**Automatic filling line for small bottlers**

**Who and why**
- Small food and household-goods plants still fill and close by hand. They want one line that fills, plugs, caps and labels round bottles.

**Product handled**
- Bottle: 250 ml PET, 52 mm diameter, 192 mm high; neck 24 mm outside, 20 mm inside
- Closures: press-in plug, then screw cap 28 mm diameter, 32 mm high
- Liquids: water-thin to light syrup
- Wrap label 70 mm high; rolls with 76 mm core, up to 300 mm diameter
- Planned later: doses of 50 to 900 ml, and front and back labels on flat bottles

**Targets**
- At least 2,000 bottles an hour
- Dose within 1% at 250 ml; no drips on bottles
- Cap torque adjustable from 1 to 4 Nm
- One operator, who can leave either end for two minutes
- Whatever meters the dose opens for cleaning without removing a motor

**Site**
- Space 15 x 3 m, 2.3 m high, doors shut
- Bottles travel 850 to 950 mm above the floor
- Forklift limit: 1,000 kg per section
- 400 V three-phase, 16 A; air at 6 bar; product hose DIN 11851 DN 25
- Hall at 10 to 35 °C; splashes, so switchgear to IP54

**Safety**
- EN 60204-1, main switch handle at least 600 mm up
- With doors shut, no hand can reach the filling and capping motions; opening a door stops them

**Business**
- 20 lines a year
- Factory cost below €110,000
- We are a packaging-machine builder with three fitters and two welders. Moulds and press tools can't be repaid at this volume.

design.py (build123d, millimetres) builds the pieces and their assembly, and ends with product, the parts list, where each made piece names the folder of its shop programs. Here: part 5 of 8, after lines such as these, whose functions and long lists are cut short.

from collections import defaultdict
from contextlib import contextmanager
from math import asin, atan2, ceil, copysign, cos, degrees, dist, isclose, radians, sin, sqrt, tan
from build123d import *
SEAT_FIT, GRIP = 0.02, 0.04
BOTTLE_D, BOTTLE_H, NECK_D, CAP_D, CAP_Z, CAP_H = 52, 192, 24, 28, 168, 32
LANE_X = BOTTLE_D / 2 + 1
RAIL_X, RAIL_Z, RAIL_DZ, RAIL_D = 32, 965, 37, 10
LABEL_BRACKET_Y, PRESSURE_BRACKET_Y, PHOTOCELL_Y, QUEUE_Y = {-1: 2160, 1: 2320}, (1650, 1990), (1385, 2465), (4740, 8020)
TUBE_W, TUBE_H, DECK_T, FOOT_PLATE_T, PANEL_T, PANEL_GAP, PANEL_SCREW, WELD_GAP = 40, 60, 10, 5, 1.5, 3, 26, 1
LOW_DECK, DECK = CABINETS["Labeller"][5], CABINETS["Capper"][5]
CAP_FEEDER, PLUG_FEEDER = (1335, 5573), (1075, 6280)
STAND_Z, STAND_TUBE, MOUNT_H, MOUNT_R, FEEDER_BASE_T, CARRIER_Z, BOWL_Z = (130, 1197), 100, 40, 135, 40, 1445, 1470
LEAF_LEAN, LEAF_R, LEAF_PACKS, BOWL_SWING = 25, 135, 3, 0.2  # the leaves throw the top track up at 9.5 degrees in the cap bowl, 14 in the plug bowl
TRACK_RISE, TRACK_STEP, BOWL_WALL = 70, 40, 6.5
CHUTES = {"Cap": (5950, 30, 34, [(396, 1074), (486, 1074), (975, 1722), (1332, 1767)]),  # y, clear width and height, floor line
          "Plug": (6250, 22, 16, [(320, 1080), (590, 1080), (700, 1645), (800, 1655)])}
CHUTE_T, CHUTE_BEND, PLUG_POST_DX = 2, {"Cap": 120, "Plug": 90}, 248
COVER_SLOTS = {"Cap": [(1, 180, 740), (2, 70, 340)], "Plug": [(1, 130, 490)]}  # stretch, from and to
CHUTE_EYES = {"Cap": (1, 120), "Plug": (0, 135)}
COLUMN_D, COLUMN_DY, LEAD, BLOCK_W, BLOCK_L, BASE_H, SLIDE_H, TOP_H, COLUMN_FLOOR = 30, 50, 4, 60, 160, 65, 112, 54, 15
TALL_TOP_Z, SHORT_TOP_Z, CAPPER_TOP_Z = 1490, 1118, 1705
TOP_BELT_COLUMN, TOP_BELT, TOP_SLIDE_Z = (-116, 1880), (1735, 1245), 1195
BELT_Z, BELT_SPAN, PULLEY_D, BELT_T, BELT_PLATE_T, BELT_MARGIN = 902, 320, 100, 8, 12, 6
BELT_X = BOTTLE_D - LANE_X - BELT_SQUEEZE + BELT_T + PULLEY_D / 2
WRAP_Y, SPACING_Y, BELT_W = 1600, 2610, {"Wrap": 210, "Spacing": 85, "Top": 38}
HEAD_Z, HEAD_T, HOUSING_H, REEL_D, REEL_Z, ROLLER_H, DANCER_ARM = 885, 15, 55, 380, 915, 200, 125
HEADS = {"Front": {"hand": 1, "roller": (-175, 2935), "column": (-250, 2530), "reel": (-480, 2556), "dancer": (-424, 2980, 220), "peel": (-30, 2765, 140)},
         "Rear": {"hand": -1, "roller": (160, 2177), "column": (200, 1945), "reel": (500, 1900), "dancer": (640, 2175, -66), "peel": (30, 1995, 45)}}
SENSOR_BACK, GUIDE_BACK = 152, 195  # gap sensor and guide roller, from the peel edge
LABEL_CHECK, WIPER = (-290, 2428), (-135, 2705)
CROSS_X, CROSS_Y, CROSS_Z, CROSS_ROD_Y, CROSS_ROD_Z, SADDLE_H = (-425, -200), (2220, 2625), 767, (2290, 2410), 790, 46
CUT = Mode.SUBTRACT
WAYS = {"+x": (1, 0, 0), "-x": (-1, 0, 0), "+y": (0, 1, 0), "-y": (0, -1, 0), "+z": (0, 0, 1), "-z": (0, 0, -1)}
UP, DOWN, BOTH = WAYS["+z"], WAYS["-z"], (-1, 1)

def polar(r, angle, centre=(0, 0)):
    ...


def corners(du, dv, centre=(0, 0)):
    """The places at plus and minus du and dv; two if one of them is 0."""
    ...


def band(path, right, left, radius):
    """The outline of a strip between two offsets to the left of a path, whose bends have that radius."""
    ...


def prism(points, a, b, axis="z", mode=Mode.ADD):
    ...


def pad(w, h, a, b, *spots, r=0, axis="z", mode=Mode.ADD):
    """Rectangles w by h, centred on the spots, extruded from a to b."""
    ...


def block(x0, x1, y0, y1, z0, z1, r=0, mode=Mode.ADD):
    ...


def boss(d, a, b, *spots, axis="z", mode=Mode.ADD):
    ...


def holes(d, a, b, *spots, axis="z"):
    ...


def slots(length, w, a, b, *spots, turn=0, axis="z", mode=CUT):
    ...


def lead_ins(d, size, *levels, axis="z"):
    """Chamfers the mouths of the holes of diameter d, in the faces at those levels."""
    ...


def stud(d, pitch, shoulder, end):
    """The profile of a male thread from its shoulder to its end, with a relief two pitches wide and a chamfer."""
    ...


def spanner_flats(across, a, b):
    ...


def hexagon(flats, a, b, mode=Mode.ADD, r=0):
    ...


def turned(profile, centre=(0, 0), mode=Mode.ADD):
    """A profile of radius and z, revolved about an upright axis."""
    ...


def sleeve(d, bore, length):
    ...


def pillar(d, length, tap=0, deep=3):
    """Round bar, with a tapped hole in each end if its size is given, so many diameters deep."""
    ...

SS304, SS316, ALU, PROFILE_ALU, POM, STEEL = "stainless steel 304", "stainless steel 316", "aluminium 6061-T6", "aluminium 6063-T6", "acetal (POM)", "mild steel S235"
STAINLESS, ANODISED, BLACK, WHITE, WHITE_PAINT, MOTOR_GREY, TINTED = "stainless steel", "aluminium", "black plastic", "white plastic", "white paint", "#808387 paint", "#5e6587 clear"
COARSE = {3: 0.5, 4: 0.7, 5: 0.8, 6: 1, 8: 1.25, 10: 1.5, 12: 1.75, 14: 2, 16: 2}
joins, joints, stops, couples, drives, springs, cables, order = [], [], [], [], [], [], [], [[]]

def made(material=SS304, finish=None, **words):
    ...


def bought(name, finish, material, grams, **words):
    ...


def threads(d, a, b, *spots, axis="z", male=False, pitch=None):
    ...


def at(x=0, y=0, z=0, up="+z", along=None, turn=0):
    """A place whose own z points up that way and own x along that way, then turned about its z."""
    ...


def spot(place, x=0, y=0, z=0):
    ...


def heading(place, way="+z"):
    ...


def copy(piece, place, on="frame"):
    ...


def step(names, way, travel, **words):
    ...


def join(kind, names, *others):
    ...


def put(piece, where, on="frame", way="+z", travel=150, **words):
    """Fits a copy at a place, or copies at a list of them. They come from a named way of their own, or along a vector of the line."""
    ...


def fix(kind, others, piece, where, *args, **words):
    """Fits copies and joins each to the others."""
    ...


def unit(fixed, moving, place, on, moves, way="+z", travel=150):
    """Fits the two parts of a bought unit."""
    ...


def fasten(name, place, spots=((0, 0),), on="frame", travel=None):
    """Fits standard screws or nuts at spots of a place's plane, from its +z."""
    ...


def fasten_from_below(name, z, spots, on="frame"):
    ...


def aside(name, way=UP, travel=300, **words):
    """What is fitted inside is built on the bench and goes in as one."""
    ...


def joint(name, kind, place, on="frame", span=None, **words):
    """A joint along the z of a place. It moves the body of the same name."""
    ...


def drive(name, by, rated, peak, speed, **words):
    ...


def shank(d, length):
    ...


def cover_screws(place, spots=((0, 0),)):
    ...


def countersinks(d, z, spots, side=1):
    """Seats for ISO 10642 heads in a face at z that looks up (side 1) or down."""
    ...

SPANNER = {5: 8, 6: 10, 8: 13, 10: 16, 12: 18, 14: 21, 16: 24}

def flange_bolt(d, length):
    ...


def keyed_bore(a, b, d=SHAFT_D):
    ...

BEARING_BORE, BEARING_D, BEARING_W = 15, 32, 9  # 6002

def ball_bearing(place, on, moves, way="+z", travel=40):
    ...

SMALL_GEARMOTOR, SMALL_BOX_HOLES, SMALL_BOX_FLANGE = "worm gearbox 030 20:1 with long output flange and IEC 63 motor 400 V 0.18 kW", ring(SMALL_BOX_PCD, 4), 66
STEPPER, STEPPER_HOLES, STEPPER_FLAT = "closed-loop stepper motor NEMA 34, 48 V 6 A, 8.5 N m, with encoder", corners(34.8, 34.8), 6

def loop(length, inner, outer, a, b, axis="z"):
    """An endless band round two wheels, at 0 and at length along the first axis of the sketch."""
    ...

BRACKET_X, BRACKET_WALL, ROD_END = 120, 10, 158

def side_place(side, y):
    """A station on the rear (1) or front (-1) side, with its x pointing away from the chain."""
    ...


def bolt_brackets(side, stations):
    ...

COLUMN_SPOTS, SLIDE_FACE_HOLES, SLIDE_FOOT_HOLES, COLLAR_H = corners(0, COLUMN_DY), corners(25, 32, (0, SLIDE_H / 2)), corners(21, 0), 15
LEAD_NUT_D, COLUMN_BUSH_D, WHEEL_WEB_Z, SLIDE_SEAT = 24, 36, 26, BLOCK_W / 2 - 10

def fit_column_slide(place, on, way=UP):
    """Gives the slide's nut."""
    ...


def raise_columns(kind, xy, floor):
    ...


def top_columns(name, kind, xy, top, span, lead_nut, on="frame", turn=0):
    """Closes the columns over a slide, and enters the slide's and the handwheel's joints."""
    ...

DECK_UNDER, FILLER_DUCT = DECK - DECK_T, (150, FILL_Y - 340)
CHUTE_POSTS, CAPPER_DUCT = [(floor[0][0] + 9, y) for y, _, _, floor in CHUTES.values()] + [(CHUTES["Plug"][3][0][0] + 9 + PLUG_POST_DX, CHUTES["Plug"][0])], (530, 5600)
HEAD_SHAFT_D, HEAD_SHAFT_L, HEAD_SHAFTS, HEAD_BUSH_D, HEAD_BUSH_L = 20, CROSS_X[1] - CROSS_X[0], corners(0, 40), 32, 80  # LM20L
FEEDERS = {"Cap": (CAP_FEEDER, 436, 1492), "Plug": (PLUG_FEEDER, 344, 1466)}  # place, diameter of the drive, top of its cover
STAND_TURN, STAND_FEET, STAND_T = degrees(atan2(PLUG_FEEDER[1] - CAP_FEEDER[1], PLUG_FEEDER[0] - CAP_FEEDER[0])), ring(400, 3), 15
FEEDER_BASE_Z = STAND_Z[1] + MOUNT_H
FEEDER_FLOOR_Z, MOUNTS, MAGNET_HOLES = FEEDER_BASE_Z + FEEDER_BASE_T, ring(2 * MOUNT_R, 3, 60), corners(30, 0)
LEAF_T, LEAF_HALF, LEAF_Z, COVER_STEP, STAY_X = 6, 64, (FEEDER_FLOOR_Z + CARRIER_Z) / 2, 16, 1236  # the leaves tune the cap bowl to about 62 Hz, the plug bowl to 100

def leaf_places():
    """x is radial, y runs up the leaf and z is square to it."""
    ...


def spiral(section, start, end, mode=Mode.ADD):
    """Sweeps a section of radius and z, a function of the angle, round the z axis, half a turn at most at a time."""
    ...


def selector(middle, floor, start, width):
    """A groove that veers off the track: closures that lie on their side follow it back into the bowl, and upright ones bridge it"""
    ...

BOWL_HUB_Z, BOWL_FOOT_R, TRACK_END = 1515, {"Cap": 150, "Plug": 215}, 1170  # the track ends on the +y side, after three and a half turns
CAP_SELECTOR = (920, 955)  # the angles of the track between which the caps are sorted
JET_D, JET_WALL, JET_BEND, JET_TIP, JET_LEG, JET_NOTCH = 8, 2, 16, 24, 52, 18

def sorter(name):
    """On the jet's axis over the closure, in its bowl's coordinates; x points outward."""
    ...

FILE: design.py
def jet_notch(name):
    with Locations(sorter(name) * Pos(0, 0, -JET_D / 2)):
        Box(40, JET_NOTCH, TRACK_RISE, align=(Align.MIN, Align.CENTER, Align.MIN), mode=CUT)


@made("aluminium A356")
def make_cap_bowl():
    """Both bowls are lined with food-grade polyurethane, on which the closures grip."""
    radius, level, w = lambda a: 397 + TRACK_STEP * (a - TRACK_END) / 360, lambda a: 1768 - BOWL_WALL + TRACK_RISE * (a - TRACK_END) / 360, BOWL_WALL
    under, floor = 1495, 1502

    def track(a):
        """A step: the floor reaches into the wall of the turn before, and the wall into the floor of the next."""
        inner, top = radius(a - 360) - w + 1.5, level(a + 360) + w - 1.5
        return [(inner, level(a)), (radius(a), level(a)), (radius(a), top), (radius(a) - w, top), (radius(a) - w, level(a) + w), (inner, level(a) + w)]

    def first_wall(a):
        top = level(a + 360) + w - 1.5
        return [(200, under), (radius(a), under), (radius(a), top), (radius(a) - w, top), (radius(a) - w, floor), (200, floor)]

    def ramp(a):
        """Lifts the caps off the floor onto the track."""
        inner, outer, low = radius(a - 360) - w + 3, radius(a) - 1.5, under + 2
        return [(inner, low), (outer, low), (outer, level(a) + w), (inner, level(a) + w)]

    def selector_bed(a):
        """Thickens the track under the selector's groove."""
        inner, outer = radius(a - 360) - 2, radius(a) - 1
        return [(inner, level(a) - 7), (outer, level(a) - 7), (outer, level(a) + 2), (inner, level(a) + 2)]

    def lowered_rim(a):
        inner, outer, low = radius(a) - 2 * w, radius(a) + w, level(a + 360) - 3
        return [(inner, low), (outer, low), (outer, low + 20), (inner, low + 20)]

    with BuildPart() as p:
        turned([(6.5, BOWL_Z), (BOWL_FOOT_R["Cap"], BOWL_Z), (152, under - 1), (205, under - 1), (206, floor + 0.5), (25, BOWL_HUB_Z), (6.5, BOWL_HUB_Z)])
        spiral(first_wall, -450, -90)
        spiral(ramp, -200, -90)
        spiral(track, -90, TRACK_END)
        spiral(selector_bed, *CAP_SELECTOR)
        spiral(lowered_rim, *CAP_SELECTOR, CUT)
        selector(lambda a: radius(a) - w - CAP_D / 2, lambda a: level(a) + w, CAP_SELECTOR[0] + 6, 16)
        jet_notch("Cap")
    return p.part


@made("aluminium A356")
def make_plug_bowl():
    foot, rim, top, (y, width, _, floor) = BOWL_FOOT_R["Plug"], 280, 1682, CHUTES["Plug"]
    jamb, sill = y - PLUG_FEEDER[1] - width / 2, floor[-1][1]
    wall, level = lambda z: foot + (rim - foot) * (z - BOWL_Z) / (top - BOWL_Z), lambda a: sill + 56 * (a - 1270) / 360

    def track(a):
        z = level(a) - BOWL_WALL
        return [(wall(z) - 24, z), (wall(z) - 2.5, z), (wall(z + BOWL_WALL) - 2.5, z + BOWL_WALL), (wall(z) - 24, z + BOWL_WALL)]

    def ramp(a):
        (inner, _), _, *running_face = track(a)
        return [(inner, BOWL_Z + 3), (foot - 2.5, BOWL_Z + 3), *running_face]

    with BuildPart() as p:
        turned([(6.5, BOWL_Z), (foot, BOWL_Z), (rim, top), (rim - BOWL_WALL, top), (wall(BOWL_Z + 8) - BOWL_WALL, BOWL_Z + 8), (60, BOWL_Z + 20), (25, BOWL_HUB_Z), (6.5, BOWL_HUB_Z)])
        spiral(ramp, 130, 190)
        spiral(track, 190, 1270)
        selector(lambda a: wall(level(a)) - BOWL_WALL - 9, level, 1170, 9)
        jet_notch("Plug")
        pad(width + 15, 50, -rim - 5, 20 - rim, (jamb + (width + 15) / 2, sill + 24.5), axis="x", mode=CUT)
        prism([(12 - rim, jamb - 1), (38 - rim, jamb + 18), (38 - rim, jamb - 6), (12 - rim, jamb - 6)], sill - 4, sill + 14)  # turns the plugs out into the chute
    return p.part


JET_SEAMS = {"Cap": (1295, 1255), "Plug": (785, 730)}  # from and to x, where a jet's tube is welded to its chute's side


def jet_path(name):
    """The corners of a jet's tube, from its tip to the end that takes the air line."""
    place, (y, width, *_) = at(*FEEDERS[name][0]) * sorter(name), CHUTES[name]
    tip, knee = (tuple(spot(place, x)) for x in (JET_TIP, JET_TIP + JET_LEG))
    seam = [(x, y + (width + JET_D) / 2 + CHUTE_T) for x in JET_SEAMS[name]]
    return [tip, knee, *[(*point, tip[2]) for point in (*seam, polar(35, 150, seam[1]))]]


def sorting_jet(name):
    points = jet_path(name)
    with BuildPart() as p:
        with BuildLine() as path:
            FilletPolyline(*points, radius=JET_BEND)
        with BuildSketch(Plane(points[0], z_dir=Vector(points[1]) - Vector(points[0]))):
            Circle(JET_D / 2)
            Circle(JET_D / 2 - JET_WALL, mode=CUT)
        sweep(path=path.wire())
    return p.part


@made()
def make_cap_sorting_jet():
    return sorting_jet("Cap")


@made()
def make_plug_sorting_jet():
    return sorting_jet("Plug")


SORTING_SENSOR_BACK, SORTING_SENSOR_Z = JET_TIP + 20, (24, 44)


@bought("miniature laser distance sensor 24 V, range 10 to 60, switching in 1 ms, with bracket and clamp for a rod of 8", "#2c3340 plastic", "PBT-GF30", 25)
def make_sorting_sensor():
    with BuildPart() as p:
        block(-8, SORTING_SENSOR_BACK, -6, 6, *SORTING_SENSOR_Z, r=1)
        block(JET_TIP + 6, SORTING_SENSOR_BACK, -7, 7, -7, SORTING_SENSOR_Z[0])
        slots(24, JET_D - GRIP, JET_TIP, SORTING_SENSOR_BACK, (0, JET_D / 2 - 12), turn=90, axis="x")
    return p.part


def chute_stretch(name, k):
    """The start of a straight stretch of a chute's floor, with x along it."""
    (x0, z0), (x1, z1) = CHUTES[name][3][k:k + 2]
    return Pos(x0, 0, z0) * Rot(0, -degrees(atan2(z1 - z0, x1 - x0)), 0)


def chute_eye(name):
    """Where a photocell looks in through a chute's side; z points out of it."""
    (y, width, clear, _), (k, along) = CHUTES[name], CHUTE_EYES[name]
    return Pos(0, y) * chute_stretch(name, k) * at(along, -width / 2 - CHUTE_T, clear / 2, "-y")


EYE_D, EYE_PITCH, EYE_L = 5, 0.5, 34


@bought("diffuse photocell M5 x 0.5 with lock nut, 24 V, range 12", STAINLESS, SS304, 6, threads=threads(EYE_D, 0, -CHUTE_T, male=True, pitch=EYE_PITCH))
def make_chute_sensor():
    with BuildPart() as p:  # stops the capper when the closures run out
        boss(EYE_D, -CHUTE_T, EYE_L)
        hexagon(SPANNER[EYE_D], 0, 3)
    return p.part


def nest_screw(name):
    x, z = CHUTES[name][3][0]
    return x + 12, z - 13


# Lugs screw the plug chute to two like posts, and the cap chute to its post and a stay. That stands on the feeder stand, so its lug has a slot for levelling
STAY_W, STAY_SCREWS = 25, {"Cap": (STAY_X, 1720), "Plug": polar(PLUG_POST_DX, 0, nest_screw("Plug"))}
STAY_LUGS = {"Cap": [(STAY_X - 15, 1765), (STAY_X - 15, 1698, 4), (STAY_X + 15, 1698, 4), (STAY_X + 15, 1765)], "Plug": [(520, 1085), (545, 1056, 4), (586, 1056, 4), (598, 1135), (560, 1098)]}


def chute_side(name):
    (_, _, clear, floor), (x, z) = CHUTES[name], CHUTES[name][3][0]
    with BuildPart() as p:
        for points in (band(floor, -CHUTE_T, clear + CHUTE_T, CHUTE_BEND[name]), [(x, z), (x, z - 22, 4), (x + 24, z - 22, 4), (x + 24, z)], STAY_LUGS[name]):
            prism(points, -CHUTE_T / 2, CHUTE_T / 2, "y")
        holes(EYE_D, -CHUTE_T, CHUTE_T, tuple(spot(chute_eye(name))[::2]), axis="y")
        holes(6.6, -CHUTE_T, CHUTE_T, nest_screw(name), axis="y")
        if name == "Cap":
            slots(26, 6.6, -CHUTE_T, CHUTE_T, STAY_SCREWS[name], turn=90, axis="y")
        else:
            holes(6.6, -CHUTE_T, CHUTE_T, STAY_SCREWS[name], axis="y")
    return p.part


def chute_strip(name, cover=False):
    """The cover leaves the nest at the lower end open, and has slots through which a jam is seen and cleared."""
    _, width, clear, floor = CHUTES[name]
    start = tuple(a + 0.2 * (b - a) for a, b in zip(*floor[1:3]))
    with BuildPart() as p:
        prism(band([start, *floor[2:]], clear, clear + CHUTE_T, CHUTE_BEND[name]) if cover else band(floor, -CHUTE_T, 0, CHUTE_BEND[name]), -width / 2, width / 2, "y")
        for k, a, b in COVER_SLOTS[name] * cover:
            with BuildSketch(Plane(chute_stretch(name, k) * Pos((a + b) / 2, 0, clear))):
                SlotOverall(b - a, 10)
            extrude(amount=CHUTE_T, mode=CUT)
    return p.part


@made()
def make_cap_chute_side():
    return chute_side("Cap")


@made()
def make_cap_chute_floor():
    return chute_strip("Cap")


@made()
def make_cap_chute_cover():
    return chute_strip("Cap", cover=True)


@made()
def make_plug_chute_side():
    return chute_side("Plug")


@made()
def make_plug_chute_floor():
    return chute_strip("Plug")


@made()
def make_plug_chute_cover():
    return chute_strip("Plug", cover=True)


def nest_post(name):
    """Carries the chute's end; its lip stops the leading closure under the vacuum head."""
    _, width, _, ((x, z), *_) = CHUTES[name]
    with BuildPart() as p:
        prism([(x - 6, DECK), (x + 24, DECK), (x + 24, z - CHUTE_T), (x, z - CHUTE_T), (x, z + 10), (x - 6, z + 10)], -width / 2, width / 2, "y")
        holes(6, -width / 2, width / 2, nest_screw(name), axis="y")
        holes(10, DECK, DECK + 25, (x + 9, 0))
    return p.part


@made()
def make_cap_nest_post():
    return nest_post("Cap")


@made()
def make_plug_nest_post():
    return nest_post("Plug")


TIE_Z = 1050


@made()
def make_chute_stay():
    (x, z), width = STAY_SCREWS["Cap"], CHUTES["Cap"][1]
    with BuildPart() as p:
        pad(STAY_W, width, TIE_Z + STAND_TUBE / 2, z + 14, (x, 0))
        holes(6, -width / 2, 0, (x, z), axis="y")
    return p.part


def build_feeder(name):
    (xy, d, _), bowl = FEEDERS[name], f"{name.lower()} bowl"
    place = at(*xy)
    with aside(f"{name.lower()} feeder", (0.6, -0.8, 0) if name == "Cap" else (0.6, 0, 0.8)):
        put(f"{name} feeder base", place)
        put("Rubber mount", [place * Pos(*s, STAND_Z[1]) for s in MOUNTS], way=DOWN)
        magnet = unit("Feeder magnet", "Feeder armature", place, "frame", bowl)
        fasten("Bolt M8x45", place * at(z=FEEDER_BASE_Z, up="-z"), MAGNET_HOLES)
        leaves = put("Leaf spring", [place * leaf for leaf in leaf_places()], way="-z", travel=10)
        put("Bowl carrier", place, bowl)
        fasten("Cap screw M8x25", place * Pos(0, 0, CARRIER_Z + 12), MAGNET_HOLES, bowl)
        for spring, leaf in zip(leaves, leaf_places()):
            put("Flange bolt", place * leaf * at(0, -LEAF_HALF, -LEAF_T / 2, "-z"), travel=27)
            put("Flange bolt", place * leaf * Pos(0, LEAF_HALF, LEAF_T / 2), bowl, travel=27)
            springs.append({"copy": spring, "from": ["frame", spot(place * leaf, 0, -LEAF_HALF)], "to": [bowl, spot(place * leaf, 0, LEAF_HALF)]})
        cover = put(f"{name} feeder cover", place, travel=260)
        if name == "Cap":
            fix("weld", cover, "Cover grip", place * Rot(0, 0, -28) * at(d / 2, 0, 1408, "+x"))
        for s, up in zip(BOTH, ("-x", "+x")):
            put("Cover screw with thread lock", place * at(s * d / 2, 0, FEEDER_FLOOR_Z - COVER_STEP / 2, up), travel=10)
        put(f"{name} bowl", place, bowl)
        put("Bowl bolt", place * Pos(0, 0, BOWL_HUB_Z), bowl, travel=67)
    fasten_from_below("Cap screw M10x25", STAND_Z[1] - STAND_T, [spot(place, *s)[:2] for s in MOUNTS])
    joint(bowl, "hinge", place * Pos(0, 0, LEAF_Z), span=(-BOWL_SWING, BOWL_SWING), flexes=leaves[0])
    drive(bowl, magnet, 25, 40, 80)


CHUTE_PATHS = {"Cap": [[139, 0, 184], [150, 0, 36]], "Plug": [[37, 0, 190], [300, 0, 0]]}  # out through the back pane: up the slope, then flatter


def build_chute(name):
    y, width = CHUTES[name][:2]
    with aside(f"{name.lower()} chute", path=CHUTE_PATHS[name]):
        floor = put(f"{name} chute floor", at(0, y))
        sides = [fix("weld", floor, f"{name} chute side", at(0, y + s * (width + CHUTE_T) / 2), way=(0, s, 0)) for s in BOTH]
        fix("weld", sides, f"{name} chute cover", at(0, y))
        fix("weld", sides[1], f"{name} sorting jet", at(), way="+y")
    cover_screws(at(0, y - width / 2 - CHUTE_T, up="-y"), [nest_screw(name), STAY_SCREWS[name]])
    if name == "Plug":
        cover_screws(at(STAY_SCREWS[name][0], y + width / 2 + CHUTE_T, STAY_SCREWS[name][1], "+y"))


def build_feeders():
    for name, (y, *_) in CHUTES.items():
        put(f"{name} nest post", at(0, y))
    put("Plug nest post", at(PLUG_POST_DX, CHUTES["Plug"][0]))
    with aside("feeder stand"):
        columns = []
        for name, (xy, *_) in FEEDERS.items():
            columns.append(fix("weld", put("Feeder stand plate", at(*xy, STAND_Z[0] + STAND_T)), "Feeder column", at(*xy, STAND_Z[0] + STAND_T, turn=STAND_TURN)))
            fix("weld", columns[-1], "Feeder stand plate" if name == "Cap" else "Plug feeder table", at(*xy, STAND_Z[1]))
        tie = fix("weld", columns, "Feeder tie", at(*CAP_FEEDER, TIE_Z, turn=STAND_TURN) * at(STAND_TUBE / 2, up="+x"), way="+x")
        fix("weld", tie, "Chute stay", at(0, CHUTES["Cap"][0]))
        for xy, *_ in FEEDERS.values():
            put("Feeder foot", [at(*xy) * Pos(*s) for s in STAND_FEET], way=DOWN)
    fasten_from_below("Cap screw M10x25", DECK_UNDER, CHUTE_POSTS)
    for name in FEEDERS:
        build_chute(name)
        put("Chute sensor", chute_eye(name), travel=30)
        build_feeder(name)
        fix("clamp", f"{name} sorting jet-1", "Sorting sensor", at(*FEEDERS[name][0]) * sorter(name), travel=40)


# ---------------------------------------------------------------- labeller: belts

BACKING_HOLES, BELT_LEG_HOLES, GEAR_PLATE_SINK = corners(0, 75, (-10, BELT_SPAN / 2)), corners(0, 88, (32, BELT_SPAN / 2)), 5
TOP_BELT_HOLES = [(TOP_SLIDE_Z + z - TOP_BELT[1], TOP_BELT_COLUMN[1] + y - TOP_BELT[0]) for y, z in SLIDE_FACE_HOLES]
BELT_PLACES = {"Wrap": at(BELT_X, WRAP_Y, BELT_Z), "Spacing": at(BELT_X, SPACING_Y, BELT_Z), "Top": at(BELT_W["Top"] / 2 + BELT_MARGIN, *TOP_BELT, "-x", "+z")}
THROW, JOURNAL_D, AXLE_D, PULLEY_RIM, GEAR_SHAFT_D, GEAR_SHAFT_SEAT, GEAR_KEY_SEAT = 2.5, 10, 18, 3, 14, 32, 22  # the idler's eccentric axle tensions the belt
JOURNAL_SPOT = (THROW, BELT_SPAN)


def belt_room(name):
    return BELT_W[name] + 2 * BELT_MARGIN


def bearing_seats(z, side, *spots):
    """Seats for bearings 6002 that go in from a face at z toward side."""
    holes(BEARING_D - SEAT_FIT, *sorted((z, z + side * BEARING_W)), *spots)
    holes(26, *sorted((z, z + side * 20)), *spots)


@made(ALU, threads=threads(12, -BELT_PLATE_T, 0, *BELT_LEG_HOLES, pitch=1.25))
def make_belt_base_plate():
    with BuildPart() as p:
        block(-30, 55, -40, BELT_SPAN + 40, -BELT_PLATE_T, 0, r=15)
        bearing_seats(0, -1)
        lead_ins(BEARING_D - SEAT_FIT, 0.5, 0)
        holes(JOURNAL_D, -BELT_PLATE_T, 0, JOURNAL_SPOT)
        lead_ins(JOURNAL_D, 0.5, 0)
        holes(9, -BELT_PLATE_T, 0, *BACKING_HOLES)
        holes(12, -BELT_PLATE_T, 0, *BELT_LEG_HOLES)
    return p.part


@made(ALU)
def make_belt_gear_plate():
    with BuildPart() as p:
        block(-36, 55, -40, BELT_SPAN + 40, 0, BELT_PLATE_T, r=15)
        holes(JOURNAL_D, 0, BELT_PLATE_T, JOURNAL_SPOT)
        lead_ins(JOURNAL_D, 0.5, 0)
        holes(22, 0, BELT_PLATE_T)
        holes(6.6, 0, BELT_PLATE_T, *SMALL_BOX_HOLES)
        countersinks(6, 0, SMALL_BOX_HOLES, -1)
        holes(9, 0, BELT_PLATE_T, *BACKING_HOLES)
        holes(15, BELT_PLATE_T - GEAR_PLATE_SINK, BELT_PLATE_T, *BACKING_HOLES)
        holes(6, 0, BELT_PLATE_T, *TOP_BELT_HOLES)
    return p.part


def belt_backing(name):
    with BuildPart() as p:
        block(0.5 - PULLEY_D / 2, 20, 56, BELT_SPAN - 56, 0, belt_room(name))
        chamfer(p.faces().sort_by(Axis.X)[0].edges(), 3)
        for a in (0, belt_room(name) - 20):
            holes(8, a, a + 20, *BACKING_HOLES)
    return p.part


def pulley_drum(room):
    """Its rim carries the belt's edge."""
    r = PULLEY_D / 2
    turned([(0, 1), (r + PULLEY_RIM, 1), (r + PULLEY_RIM, BELT_MARGIN - 1), (r, BELT_MARGIN - 1), (r, room - 3), (r - 2, room - 1), (0, room - 1)])


def drive_pulley(name):
    room, r = belt_room(name), BEARING_BORE / 2
    with BuildPart() as p:
        pulley_drum(room)
        turned([(0, -BEARING_W), (r - 0.5, -BEARING_W), (r, 0.5 - BEARING_W), (r, 0), (AXLE_D / 2, 0), (AXLE_D / 2, 1), (0, 1)])
        holes(GEAR_SHAFT_D, room - GEAR_SHAFT_SEAT, room)
        keyed_bore(room - GEAR_KEY_SEAT, room, GEAR_SHAFT_D)
    return p.part


def idler_pulley(name):
    room = belt_room(name)
    with BuildPart() as p:
        pulley_drum(room)
        holes(25, 0, room)
        for a in (1, room - 1 - BEARING_W):
            holes(BEARING_D - SEAT_FIT, a, a + BEARING_W)
        lead_ins(BEARING_D - SEAT_FIT, 0.5, 1, room - 1)
    return p.part


def idler_axle(name):
    """A spanner on its flats turns it about its journals, and a bolt in its foot locks it"""
    room, top = belt_room(name), belt_room(name) + BELT_PLATE_T + 8
    with BuildPart() as p:
        boss(BEARING_BORE, 0, room)
        boss(AXLE_D, 1 + BEARING_W, room - 1 - BEARING_W)
        boss(JOURNAL_D - 0.05, 1 - BELT_PLATE_T, top, (THROW, 0))
        pad(20, 4, top - 8, top, *corners(0, 6), mode=CUT)
        holes(6, 1 - BELT_PLATE_T, 21 - BELT_PLATE_T, (THROW, 0))
    return p.part


@bought("flange bolt DIN 6921 M6 x 16, A2, serrated", STAINLESS, SS304, 7, threads=threads(6, 0, -16, male=True))
def make_axle_bolt():
    return flange_bolt(6, 16)


def foam_belt(name):
    with BuildPart() as p:
        loop(BELT_SPAN, PULLEY_D / 2, PULLEY_D / 2 + BELT_T, BELT_MARGIN, BELT_MARGIN + BELT_W[name])
    return p.part


@bought("endless foam-faced belt 954 x 210 x 8", "#1468c8 rubber", "foam", 620)
def make_wrap_belt():
    return foam_belt("Wrap")


@made(POM, WHITE)
def make_wrap_belt_backing():
    return belt_backing("Wrap")


@made(ALU)
def make_wrap_drive_pulley():
    return drive_pulley("Wrap")


@made(ALU)
def make_wrap_idler_pulley():
    return idler_pulley("Wrap")


@made()
def make_wrap_idler_axle():
    return idler_axle("Wrap")


@bought("endless foam-faced belt 954 x 85 x 8", "#1468c8 rubber", "foam", 250)
def make_spacing_belt():
    return foam_belt("Spacing")


@made(POM, WHITE)
def make_spacing_belt_backing():
    return belt_backing("Spacing")


@made(ALU)
def make_spacing_drive_pulley():
    return drive_pulley("Spacing")


@made(ALU)
def make_spacing_idler_pulley():
    return idler_pulley("Spacing")


@made()
def make_spacing_idler_axle():
    return idler_axle("Spacing")


@bought("endless foam-faced belt 954 x 38 x 8", "#3a3c40 rubber", "foam", 110)
def make_top_belt():
    return foam_belt("Top")


@made(POM, WHITE)
def make_top_belt_backing():
    return belt_backing("Top")


@made(ALU)
def make_top_drive_pulley():
    return drive_pulley("Top")


@made(ALU)
def make_top_idler_pulley():
    return idler_pulley("Top")


@made()
def make_top_idler_axle():
    return idler_axle("Top")


BELT_LEG_H = BELT_Z - BELT_PLATE_T - LOW_DECK


@made(threads=threads(12, BELT_LEG_H, BELT_LEG_H + BELT_PLATE_T, male=True, pitch=1.25))
def make_belt_leg():
    top = BELT_LEG_H + BELT_PLATE_T
    with BuildPart() as p:
        turned([(0, 0), (15, 0), (15, BELT_LEG_H), *stud(12, 1.25, BELT_LEG_H, top), (0, top)])
        spanner_flats(27, BELT_LEG_H - 26, BELT_LEG_H - 10)
        holes(8, 0, 24)
    return p.part


@made(ALU)
def make_top_belt_spacer():
    length = -belt_room("Top") / 2 - BELT_PLATE_T - TOP_BELT_COLUMN[0] - BLOCK_W / 2
    with BuildPart() as p:
        pad(70, 82, 0, length, (0, SLIDE_H / 2), r=4, axis="x")
        holes(6.6, 0, length, *SLIDE_FACE_HOLES, axis="x")
    return p.part


PRESSURE_Y, PRESSURE_Z, PRESSURE_X = (1590, 2015), (908, 1116), -LANE_X - 10


@made()
def make_pressure_plate():
    with BuildPart() as p:
        block(PRESSURE_X - 3, PRESSURE_X, *PRESSURE_Y, *PRESSURE_Z)
    return p.part


@made("foam", "#2a2c30 plastic")
def make_pressure_pad():
    with BuildPart() as p:
        block(PRESSURE_X, -LANE_X, *PRESSURE_Y, *PRESSURE_Z)
    return p.part


@made()
def make_pressure_rod():
    return pillar(12, ROD_END + PRESSURE_X - 3)


def build_belt(name, on="frame"):
    place, room, driven, idle = BELT_PLACES[name], belt_room(name), f"{name.lower()} belt", f"{name.lower()} belt idler"
    top, far = place * Pos(0, 0, room), place * Pos(0, BELT_SPAN)
    base = put("Belt base plate", place, on)
    outer, inner = ball_bearing(place * Pos(0, 0, -BEARING_W), on, driven)
    join("press", outer, base)
    driver = fix("press", inner, f"{name} drive pulley", place, driven)
    with aside(idle, heading(place)):
        idler, axle = put(f"{name} idler pulley", far, idle), put(f"{name} idler axle", far, on, travel=room + 30)
        for z, way in ((1, "-z"), (room - 1 - BEARING_W, "+z")):
            outer, inner = ball_bearing(far * Pos(0, 0, z), idle, on, way)
            join("press", outer, idler)
            join("press", inner, axle)
    belt = put(f"{name} belt", place * Rot(0, 0, 90), on, travel=room + 30)
    with aside(f"{name.lower()} belt drive", heading(place)):
        put("Belt gear plate", top, on)
        put(f"{name} belt backing", place, on, "-z")
        fasten("Button screw M8x20", top * Pos(0, 0, BELT_PLATE_T - GEAR_PLATE_SINK), BACKING_HOLES, on)
        box = top * Pos(0, 0, BELT_PLATE_T + SMALL_BOX_FLANGE)
        motor = [copy("Small gearmotor" if name == "Wrap" else "Left small gearmotor", box * Rot(0, 0, 90 * (name == "Spacing")), on), copy("Small gearmotor output", box, driven)]
        step(motor, heading(place), 100)
        fasten("Countersunk screw M6x20", top * at(up="-z"), SMALL_BOX_HOLES, on)
    put("Axle bolt", place * at(*JOURNAL_SPOT, -BELT_PLATE_T, "-z"), on, travel=18)
    fasten("Cap screw M8x25", place * at(z=-BELT_PLATE_T, up="-z"), [(x, -y) for x, y in BACKING_HOLES], on)
    joint(driven, "hinge", place, on)
    joint(idle, "hinge", far, on)
    couples.append({"follows": idle, "drive": driven, "between": [idler, driver], "belt": belt})
    drive(driven, motor, 18, 30, 420)


def build_belts():
    for name in ("Wrap", "Spacing"):
        place = BELT_PLACES[name]
        with aside(f"{name.lower()} belt"):
            build_belt(name)
            put("Belt leg", [place * Pos(*s, LOW_DECK - BELT_Z) for s in BELT_LEG_HOLES], way=DOWN)
        fasten_from_below("Cap screw M8x25", LOW_DECK - DECK_T, [spot(place, *s)[:2] for s in BELT_LEG_HOLES])
    with aside("pressure plate"):
        plate = put("Pressure plate", at())
        rods = fix("weld", plate, "Pressure rod", [at(PRESSURE_X - 3, y, RAIL_Z, "-x") for y in PRESSURE_BRACKET_Y])
        fix("glue", plate, "Pressure pad", at(), way="+x")
        for rod, y in zip(rods, PRESSURE_BRACKET_Y):
            fix("clamp", rod, "Rod bracket", side_place(-1, y), way="+x")
    bolt_brackets(-1, PRESSURE_BRACKET_Y)


def build_top_belt():
    height, span, (x, y) = "top belt height", (-90, TALL_TOP_Z - TOP_H - SLIDE_H - TOP_SLIDE_Z), TOP_BELT_COLUMN
    posts, first = raise_columns("Tall", TOP_BELT_COLUMN, LOW_DECK), len(joints)
    fix("clamp", posts[1], "Stop collar", at(x, y + COLUMN_DY, TOP_SLIDE_Z + span[0] - COLLAR_H), travel=500)
    with aside("top belt", travel=500):
        build_belt("Top", height)
        put("Top belt spacer", at(x + BLOCK_W / 2, y, TOP_SLIDE_Z), height, "-x")
        lead_nut = fit_column_slide(at(x, y, TOP_SLIDE_Z), height, WAYS["-x"])
        fasten("Cap screw M6x110", at(x - SLIDE_SEAT, y, TOP_SLIDE_Z, "-x"), SLIDE_FACE_HOLES, height)
    top_columns(height, "Tall", TOP_BELT_COLUMN, TALL_TOP_Z, span, lead_nut, turn=-100)
    joints[first:] = joints[-2:] + joints[first:-2]


# ---------------------------------------------------------------- labeller: heads

HEAD_OUTLINES = {"Front": [(-125, 2590), (-95, 2830), (-95, 2900), (-120, 2975), (-340, 3115), (-425, 3080), (-462, 2960), (-440, 2690), (-520, 2590), (-520, 2515), (-310, 2416), (-270, 2416), (-205, 2440)],
                 "Rear": [(80, 2060), (80, 2130), (105, 2220), (325, 2357), (405, 2322), (440, 2250), (675, 2225), (675, 2125), (560, 2040), (540, 1855), (160, 1855), (160, 2030)]}
ROLLER_D, FEED_D, PINCH_ANGLE, NIP = 25, 40, 180, 0.3  # the nip is how far the pinch roller presses into the feed roller's rubber
HEAD_MOTOR, HEAD_PINCH = polar(125, 165), polar((FEED_D + ROLLER_D) / 2 - NIP, PINCH_ANGLE)  # from the feed roller, on the front head
HEAD_REWIND = polar(102.5, 125, HEAD_MOTOR)  # both timing belts run at the fixed centres that their lengths give
HOUSING_OUTLINE = [(48, -55), (48, 34), (-168, 170), (-236, 138), (-170, -20)]
HOUSING_POCKET = [(27, -34), (27, 20), (-170, 146), (-212, 126), (-140, 2)]
HOUSING_HOLES, HOUSING_FLOOR = [(37, -10), (-70, 95), (-192, 62)], 12
HEAD_UNDER = HEAD_Z - HEAD_T
HOUSING_Z = HEAD_UNDER - HOUSING_H
PULLEY_Z, TIMING_D, TIMING_W = HOUSING_Z + HOUSING_FLOOR + 2, 31, 17  # 20 teeth, 5M
# The web, wound labels out, runs from the reel round dancer and guide roller, through the gap sensor and along the peel plate's downstream face, so a label leaves the edge with its glue toward the coming bottle.
# The liner turns back through 165 degrees on the bottle's side of the plate, and runs between feed and pinch roller to the rewind.
DANCER_W, DANCER_T, DANCER_SWING, FEED_Z, REWIND_Z = 25, 10, 20, (896, 1150), 895
PINCH_ARM, PINCH_OPEN, PINCH_WINDOW = 55, 8, 26  # the pinch roller's lever presses it on with 12 N, and swings back for threading until its window meets the feed shaft
DANCER_STOP_R, DANCER_STOP_HOLE = 20, 17  # a screw's head in this hole of the arm ends the swing both ways
GUIDE_RING_BORE, GUIDE_RING_Z = ROLLER_D - 0.5, {"Front": 982, "Rear": 1018}
ROLL_D, ROLL_CORE_D, REWIND_D, WEB_W, WEB_T = {"Front": 130, "Rear": 190}, 76, 78, 98, 0.2
PEEL_L, PEEL_Z, PEEL_T, PEEL_EDGE, PEEL_ANGLE, PEEL_POST_W = 128, (25, 205), 3, 1, 15, 16
WIRE_D, COIL_R, COIL_PITCH, COILS, LEG_BEND, SPRING_LEGS, LEG_DEPTH, BRAKE_T = 2.2, 9, 2.4, 6, 4, (35, -30), 8, 3  # dancer spring, 11 N mm a degree
COIL_Z = DANCER_T + COIL_PITCH / 2


def on_head(name, offset=(0, 0)):
    (x, y), hand = HEADS[name]["roller"], HEADS[name]["hand"]
    return x + hand * offset[0], y + offset[1]


def head_place(name, key, z=HEAD_Z):
    x, y, *turn = HEADS[name][key]
    return at(x, y, z, turn=sum(turn))

def dancer_span(name):
    """The spring holds the arm on its stop at 0, and the web pulls it away."""
    return sorted((0, HEADS[name]["hand"] * DANCER_SWING))


def dancer_stop(name):
    return tuple(spot(head_place(name, "dancer") * Rot(0, 0, sum(dancer_span(name)) / 2), DANCER_STOP_R)[:2])


def pinch_pivot(name):
    """Its x runs along the lever, square to the nip."""
    return at(*on_head(name, HEAD_PINCH), HEAD_Z, turn=90 + HEADS[name]["hand"] * PINCH_ANGLE) * Pos(-PINCH_ARM, 0)


def peel_post_place(name):
    return head_place(name, "peel") * Pos(PEEL_L - PEEL_POST_W / 2, -HEADS[name]["hand"] * (PEEL_T + PEEL_POST_W / 2))


def guide_place(name):
    return head_place(name, "peel") * Pos(GUIDE_BACK, HEADS[name]["hand"] * (ROLLER_D + PEEL_EDGE) / 2)


def gap_sensor_place(name):
    """Its x points to the bottle's side of the web."""
    return head_place(name, "peel") * at(SENSOR_BACK, turn=-90 * HEADS[name]["hand"])


def head_plate(name):
    head = HEADS[name]
    with BuildPart() as p:
        prism([(*point, 15) for point in HEAD_OUTLINES[name]], -HEAD_T, 0)
        bearing_seats(-HEAD_T, 1, on_head(name), on_head(name, HEAD_REWIND))
        lead_ins(BEARING_D - SEAT_FIT, 0.5, -HEAD_T)
        holes(COLUMN_D + 2, -HEAD_T, 0, *corners(0, COLUMN_DY, head["column"]))
        holes(18, -HEAD_T, 0, head["column"], tuple(spot(pinch_pivot(name), *polar(PINCH_ARM, -head["hand"] * PINCH_OPEN / 2))[:2]))  # for the lead screw, and the stud of the pinch roller's pin
        holes(10, -HEAD_T, 0, head["reel"])
        holes(9, -HEAD_T, 0, *corners(21, 0, head["column"]), tuple(spot(peel_post_place(name))[:2]))
        holes(8, -HEAD_T, 0, *pin_taps(name))
        holes(2.5, -HEAD_T, 0, tuple(spot(head_place(name, "dancer"), SPRING_LEGS[1], -head["hand"] * COIL_R)[:2]), tuple(spot(pinch_pivot(name), SPRING_LEGS[1], head["hand"] * COIL_R)[:2]))
        holes(6, -HEAD_T, 0, dancer_stop(name), *[on_head(name, s) for s in HOUSING_HOLES])
    return p.part


def pin_taps(name):
    return [tuple(spot(place)[:2]) for place in (pinch_pivot(name), guide_place(name), head_place(name, "dancer"), gap_sensor_place(name))] + [LABEL_CHECK, WIPER] * (name == "Front")


def head_threads(name):
    return threads(8, 0, -HEAD_T, *pin_taps(name)) + threads(10, 0, -HEAD_T, HEADS[name]["reel"])


@made(ALU, threads=head_threads("Front"))
def make_front_head_plate():
    return head_plate("Front")


@made(ALU, threads=head_threads("Rear"))
def make_rear_head_plate():
    return head_plate("Rear")


@made(ALU)
def make_front_head_housing():
    with BuildPart() as p:
        prism([(*point, 20) for point in HOUSING_OUTLINE], 0, HOUSING_H)
        prism([(*point, 15) for point in HOUSING_POCKET], HOUSING_FLOOR, HOUSING_H, mode=CUT)
        bearing_seats(HOUSING_FLOOR, -1, (0, 0), HEAD_REWIND)
        holes(73.1, 0, 3, HEAD_MOTOR)  # NEMA 34
        holes(34, 0, HOUSING_FLOOR, HEAD_MOTOR)
        holes(6, 0, 20, *corners(34.8, 34.8, HEAD_MOTOR))
        holes(6.6, 0, HOUSING_H, *HOUSING_HOLES)
    return p.part


@made(ALU)
def make_rear_head_housing():
    with BuildPart() as p:
        add(make_front_head_housing())
        mirror(about=Plane.YZ, mode=Mode.REPLACE)
    return p.part


PULLEY_SEAT_D, PULLEY_FLAT = 18, 7.6  # the collar between a shaft's bearings; its flat just clears their seats


def timing_pulley(bore, flat, width):
    with BuildPart() as p:
        boss(TIMING_D, 0, width)
        holes(bore - GRIP, 0, width)
        block(flat, bore / 2 + 1, -bore / 2, bore / 2, 0, width)
    return p.part


@bought("timing pulley 5M, 20 teeth, for two belts, clamp hub, bore 14 with a flat", ANODISED, ALU, 60)
def make_motor_pulley():
    return timing_pulley(14, STEPPER_FLAT, 2 * TIMING_W)


@bought("timing pulley 5M, 20 teeth, clamp hub, bore 18 with a flat", ANODISED, ALU, 25)
def make_timing_pulley():
    return timing_pulley(PULLEY_SEAT_D, PULLEY_FLAT, TIMING_W)


def timing_belt(to):
    with BuildPart() as p:
        loop(dist(HEAD_MOTOR, to), TIMING_D / 2, TIMING_D / 2 + 2, 1, TIMING_W - 1)
    return p.part


@bought("timing belt 350-5M-15", "black rubber", "rubber CR", 35)
def make_feed_belt():
    return timing_belt((0, 0))


@bought("timing belt 305-5M-15", "black rubber", "rubber CR", 20)
def make_rewind_belt():
    return timing_belt(HEAD_REWIND)


SPINDLE_FOOT_Z, CENTRE_HOLE = HOUSING_Z + HOUSING_FLOOR - BEARING_W, 5
SPINDLE_SHOULDER, SPINDLE_SEAT_L, SPINDLE_D = HEAD_UNDER - SPINDLE_FOOT_Z - 0.2, HEAD_Z - SPINDLE_FOOT_Z, BEARING_BORE - 0.05


def head_shaft(top):
    length, seat, r, cone = top - SPINDLE_FOOT_Z, BEARING_BORE / 2, SPINDLE_D / 2, CENTRE_HOLE / 2 / tan(radians(30))
    with BuildPart() as p:
        turned([(0, cone), (CENTRE_HOLE / 2, 0), (seat - 1, 0), (seat, 1), (seat, SPINDLE_SEAT_L), (r, SPINDLE_SEAT_L), (r, length - 1), (r - 1, length), (CENTRE_HOLE / 2, length), (0, length - cone)])
        boss(PULLEY_SEAT_D, BEARING_W, SPINDLE_SHOULDER)
        block(PULLEY_FLAT, PULLEY_SEAT_D, -PULLEY_SEAT_D, PULLEY_SEAT_D, 0, SPINDLE_SEAT_L, mode=CUT)
    return p.part


@made()
def make_feed_shaft():
    return head_shaft(1190)


@made()
def make_rewind_shaft():
    return head_shaft(985)


@made("rubber PU", "#8b8d90 rubber")
def make_feed_roller():
    return sleeve(FEED_D, BEARING_BORE, FEED_Z[1] - FEED_Z[0])


KNOB_WAIST, CORE_GROOVE, PLUNGER_L = (15, 43), (205, 209), 16


@made(ALU)
def make_feed_knob():
    low, high = KNOB_WAIST
    with BuildPart() as p:
        turned([(7.5, 0), (32, 0, 2), (32, low), (28, low), (28, high), (34, high), (34, 55, 3), (0, 55), (0, 34), (7.5, 34)])
        holes(8, 0, 34, (0, 24), axis="x")
    return p.part


@made(POM, "#38393c plastic")
def make_rewind_spindle():
    (low, high), r = CORE_GROOVE, REWIND_D / 2
    with BuildPart() as p:
        turned([(7.5, 0), (r, 0), (r, low), (r - 3, low), (r - 3, high), (r, high), (r, 211), (34, 222), (28, 250, 8), (0, 250), (0, 90), (7.5, 90)])
        holes(8, 0, 40, (0, 14), axis="x")
        holes(10, 25, 40, (0, 14), axis="x")
    return p.part


@bought("spring plunger M8 x 16 with acetal nose, 60 N", STAINLESS, SS304, 4, threads=threads(8, 0, 1.5 - PLUNGER_L, male=True))
def make_slip_plunger():
    with BuildPart() as p:  # the spindle slips on its shaft at 0.2 N m
        shank(8, PLUNGER_L - 1.5)
        turned([(0, 0), (2, 0), (2, -PLUNGER_L, 1), (0, -PLUNGER_L)])
        hexagon(4, -3, 0, CUT)
    return p.part


REEL_H, REEL_HOLES, REEL_FLANGE_Z, PIN_PLAY, PIN_STUD = 235, corners(47, 0), 18, 0.3, 14
REEL_PIN_D, REEL_PIN_HEAD, ROLLER_PIN_D, ROLLER_PIN_HEAD, PIN_SOCKET = 19.9, (28, 8), 11.9, (18, 4), 6


def shoulder_pin(thread, *steps):
    """Each step is a diameter and its length; the last is the head."""
    turned([(0, 0), *stud(thread, COARSE[thread], 0, -PIN_STUD), (0, -PIN_STUD)])
    top = 0
    for d, length in steps:
        boss(d, top, top := top + length)
    fillet(edges().sort_by(Axis.Z)[-1], 1)
    return top


@made(threads=threads(10, 0, -PIN_STUD, male=True))
def make_reel_pin():
    with BuildPart() as p:
        top = shoulder_pin(10, (REEL_PIN_D, REEL_H + PIN_PLAY), REEL_PIN_HEAD)
        spanner_flats(24, top - 6, top)
    return p.part


@made(threads=threads(8, 0, -PIN_STUD, male=True))
def make_roller_pin():
    with BuildPart() as p:
        shoulder_pin(8, (ROLLER_PIN_D, ROLLER_H - ROLLER_PIN_HEAD[1]), ROLLER_PIN_HEAD)
        hexagon(PIN_SOCKET + 0.1, ROLLER_H - 5, ROLLER_H, CUT)
        holes(PIN_SOCKET, ROLLER_H - 7, ROLLER_H)
    return p.part


@made(threads=threads(8, 0, -PIN_STUD, male=True))
def make_dancer_pin():
    with BuildPart() as p:
        top = shoulder_pin(8, (11.95, DANCER_T + PIN_PLAY), (14.5, 17.5 - PIN_PLAY), (22, 4.5))
        spanner_flats(17, top - 3.5, top)
    return p.part


def dancer_spring(hand):
    """The coil lies on the arm, round its pin. One leg hooks into the arm and the other into the head plate."""
    y, (near, far) = -hand * COIL_R, SPRING_LEGS
    with BuildPart() as p:
        add(Pos(0, 0, DANCER_T) * sleeve(2 * COIL_R + COIL_PITCH, 2 * COIL_R - COIL_PITCH, (COILS + 1) * COIL_PITCH))
        for x, z, hook in ((near, COIL_Z, DANCER_T - LEG_DEPTH), (far, COIL_Z + COILS * COIL_PITCH, -LEG_DEPTH)):
            with BuildLine() as leg:
                FilletPolyline((x, y, hook), (x, y, z), (0, y, z), radius=LEG_BEND)
            with BuildSketch(Plane((x, y, hook))):
                Circle(WIRE_D / 2)
            sweep(path=leg.line)
    return p.part


@made("stainless spring steel 301")
def make_front_dancer_spring():
    return dancer_spring(HEADS["Front"]["hand"])


@made("stainless spring steel 301")
def make_rear_dancer_spring():
    return dancer_spring(HEADS["Rear"]["hand"])


@made("felt", "grey plastic")
def make_reel_brake():
    return sleeve(40, 20.5, BRAKE_T)  # the reel's weight presses it, so the web's tension stays near 3 N as the roll runs down


@made(POM, "#38393c plastic")
def make_reel_hub():
    (low, high), seat = CORE_GROOVE, REEL_Z - HEAD_Z
    with BuildPart() as p:  # for a core of 76
        turned([(10, BRAKE_T), (20, BRAKE_T), (20, REEL_FLANGE_Z), (55, REEL_FLANGE_Z), (55, seat), (37.5, seat), (37.5, low), (33, low), (33, high), (35, high), (35, 215), (28, REEL_H, 5), (10, REEL_H)])
        holes(5, REEL_FLANGE_Z, seat, *REEL_HOLES)
    return p.part


@made(ALU)
def make_reel_disc():
    with BuildPart() as p:
        boss(REEL_D, 0, 4)
        holes(75.2, 0, 4)
        holes(5.5, 0, 4, *REEL_HOLES)
        countersinks(5, 4, REEL_HOLES)
    return p.part


@bought("roll of labels 130 x 98, core 76", "#e9e6e4 plastic", "card", 750, prop=True)
def make_front_label_roll():
    return sleeve(ROLL_D["Front"], ROLL_CORE_D, WEB_W)


@bought("roll of labels 190 x 98, core 76", "#e3d23c plastic", "card", 2000, prop=True)
def make_rear_label_roll():
    return sleeve(ROLL_D["Rear"], ROLL_CORE_D, WEB_W)


def wraps(rollers):
    """Start, middle and end of the arc on each roller that a band runs round. A roller is x, y and its radius, negative if the band turns right."""
    normals = [degrees(atan2(b[1] - a[1], b[0] - a[0]) + asin((a[2] - b[2]) / dist(a[:2], b[:2]))) - 90 for a, b in zip(rollers, rollers[1:])]
    for (x, y, r), on, off in zip(rollers, [normals[0] + 180, *normals], [*normals, normals[-1] + 180]):
        yield [polar(r, on + k * ((off - on) % copysign(360, r)), (x, y)) for k in (0, 0.5, 1)]


def web_path(name):
    """What a head's web runs round, from roll to rewind: x, y and the diameter, negative where it turns right."""
    hand = HEADS[name]["hand"]
    turns = [(HEADS[name]["reel"], ROLL_D[name]), (spot(head_place(name, "dancer"), DANCER_ARM), -ROLLER_D), (spot(guide_place(name)), -ROLLER_D),
             (spot(head_place(name, "peel"), PEEL_EDGE * cos(radians(30)), -hand * PEEL_EDGE / 2), 2 * PEEL_EDGE),
             (on_head(name, polar(-NIP, PINCH_ANGLE)), FEED_D - 2 * NIP), (on_head(name, HEAD_PINCH), -ROLLER_D), (on_head(name, HEAD_REWIND), REWIND_D)]
    return [(*point[:2], hand * d) for point, d in turns]


@bought("label web 98 wide, as threaded from its roll", "#e3d23c plastic", "PET", 55, prop=True, flexible=True)
def make_label_web():
    left, right = ([*wraps([(x, y, (d + copysign(WEB_T, d) + side * WEB_T) / 2) for x, y, d in web_path("Rear")])] for side in BOTH)
    arcs = left + [arc[::-1] for arc in reversed(right)]
    with BuildPart() as p:  # round bottles take one label, so the front head's roll isn't threaded
        with BuildSketch():
            with BuildLine():
                for arc, following in zip(arcs, arcs[1:] + arcs[:1]):
                    ThreePointArc(*arc)
                    Line(arc[-1], following[0])
            make_face()
        extrude(amount=WEB_W, dir=UP)
    return p.part


@bought("rubber wipe-down blade 90 high on a swivel stem M8", "#2a2c30 plastic", "PA6-GF30", 90, threads=threads(8, 0, -PIN_STUD, male=True))
def make_label_wiper():
    tip = -LANE_X - WIPER[0]
    with BuildPart() as p:  # smooths the front label onto the passing bottle
        shank(8, PIN_STUD)
        hexagon(SPANNER[8], 0, 14)
        boss(12, 14, 128)
        prism(band([(0, 0), (tip - 35, 45), (tip - 1, 20)], -1.5, 1.5, 12), 38, 128)
    return p.part


@made(POM, WHITE)
def make_web_roller():
    r, floor = ROLLER_D / 2, ROLLER_H - ROLLER_PIN_HEAD[1] - PIN_PLAY
    with BuildPart() as p:  # its pin's head is sunk in the top
        turned([(6, 0), (r, 0), (r, ROLLER_H - 1), (r - 1, ROLLER_H), (9.5, ROLLER_H), (9.5, floor), (6.5, floor), (6, floor - 0.5)])
    return p.part


@made("rubber PU", "#8fa9c4 rubber")
def make_web_guide_ring():
    return sleeve(36, GUIDE_RING_BORE, 8)  # pushed along the dancer roller to the web's edge


@made(ALU, threads=threads(8, DANCER_T, 0, (DANCER_ARM, 0)))
def make_dancer_arm():
    with BuildPart() as p:
        block(-DANCER_W / 2, DANCER_ARM + DANCER_W / 2, -DANCER_W / 2, DANCER_W / 2, 0, DANCER_T, r=10)
        holes(12, 0, DANCER_T)
        lead_ins(12, 0.5, DANCER_T)
        holes(DANCER_STOP_HOLE, 0, DANCER_T, (DANCER_STOP_R, 0))
        holes(8, 0, DANCER_T, (DANCER_ARM, 0))
        holes(2.5, 0, DANCER_T, *corners(0, COIL_R, (SPRING_LEGS[0], 0)))
        lead_ins(2.5, 1.8, DANCER_T)
    return p.part


@made(ALU, threads=threads(8, DANCER_T, 0, (PINCH_ARM, 0)))
def make_pinch_lever():
    shaft, half = (PINCH_ARM, dist(HEAD_PINCH, (0, 0))), DANCER_W / 2
    reach = dist(shaft, (0, 0))
    free = 2 * degrees(asin((PINCH_WINDOW - SPINDLE_D) / 4 / reach))
    with BuildPart() as p:  # turned over for the rear head
        prism([(-half, -half, 10), (PINCH_ARM + 18, -half, 10), (PINCH_ARM + 18, 56, 16), (35, 56, 10), (-half, half, 10)], 0, DANCER_T)
        holes(12, 0, DANCER_T)
        lead_ins(12, 0.5, 0, DANCER_T)
        holes(PINCH_WINDOW, 0, DANCER_T, polar(reach, degrees(atan2(shaft[1], shaft[0])) + PINCH_OPEN - free))
        holes(8, 0, DANCER_T, (PINCH_ARM, 0))
        holes(2.5, 0, DANCER_T, (SPRING_LEGS[0], COIL_R))
        lead_ins(2.5, 1.8, 0, DANCER_T)
    return p.part


@made()
def make_peel_plate():
    half = (PEEL_Z[1] - PEEL_Z[0]) / 2
    with BuildPart() as p:
        prism([(0, 0), (PEEL_L, 0), (PEEL_L, PEEL_T), ((PEEL_T - PEEL_EDGE) / tan(radians(PEEL_ANGLE)), PEEL_T), (0, PEEL_EDGE)], -half, half, "y")
    return p.part


@made()
def make_peel_post():
    with BuildPart() as p:
        pad(PEEL_POST_W, PEEL_POST_W, 0, PEEL_Z[1])
        holes(8, 0, 25)
    return p.part


@bought("label gap fork sensor 24 V on a swivel stem M8", "#2c3340 plastic", "PA6-GF30", 80, threads=threads(8, 0, -PIN_STUD, male=True))
def make_gap_sensor():
    with BuildPart() as p:
        shank(8, PIN_STUD)
        hexagon(SPANNER[8], 0, 14)
        pad(20, 36, 14, 90, r=4)
        pad(3, 36, 32, 90, mode=CUT)
    return p.part


@bought("laser contrast sensor 24 V, range 300, on a swivel stem M8", "#d9653b plastic", "PA6-GF30", 70, threads=threads(8, 0, -PIN_STUD, male=True))
def make_label_check_sensor():
    with BuildPart() as p:
        shank(8, PIN_STUD)
        boss(12, 0, 55)
        pad(20, 36, 55, 90, r=4)
        boss(14, 10, 13, (0, 76), axis="x")
    return p.part


CROSS_T, CROSS_BAR_W, CROSS_BORE = 12, 20, HEAD_SHAFT_D + 0.05  # the shafts are used as sold, so the clearance is in the bores
CROSS_POSTS = [(x, y) for x in (CROSS_X[0] + 35, CROSS_X[1] - 15) for y in (CROSS_Y[0] + 15, CROSS_Y[1] - 15)]


@made()
def make_cross_slide_post():
    return pillar(24, CROSS_Z - CROSS_T - LOW_DECK)


@made()
def make_cross_slide_bed():
    with BuildPart() as p:
        block(*CROSS_X, *CROSS_Y, -CROSS_T, 0, r=6)
    return p.part


@made()
def make_cross_slide_bar():
    with BuildPart() as p:
        block(0, CROSS_BAR_W, CROSS_Y[0] + 10, CROSS_Y[1] - 10, CROSS_Z, CROSS_Z + SADDLE_H)
        holes(CROSS_BORE, 0, CROSS_BAR_W, *[(y, CROSS_ROD_Z) for y in CROSS_ROD_Y], axis="x")
        holes(8, CROSS_ROD_Z, CROSS_Z + SADDLE_H, *[(CROSS_BAR_W / 2, y) for y in CROSS_ROD_Y])
    return p.part
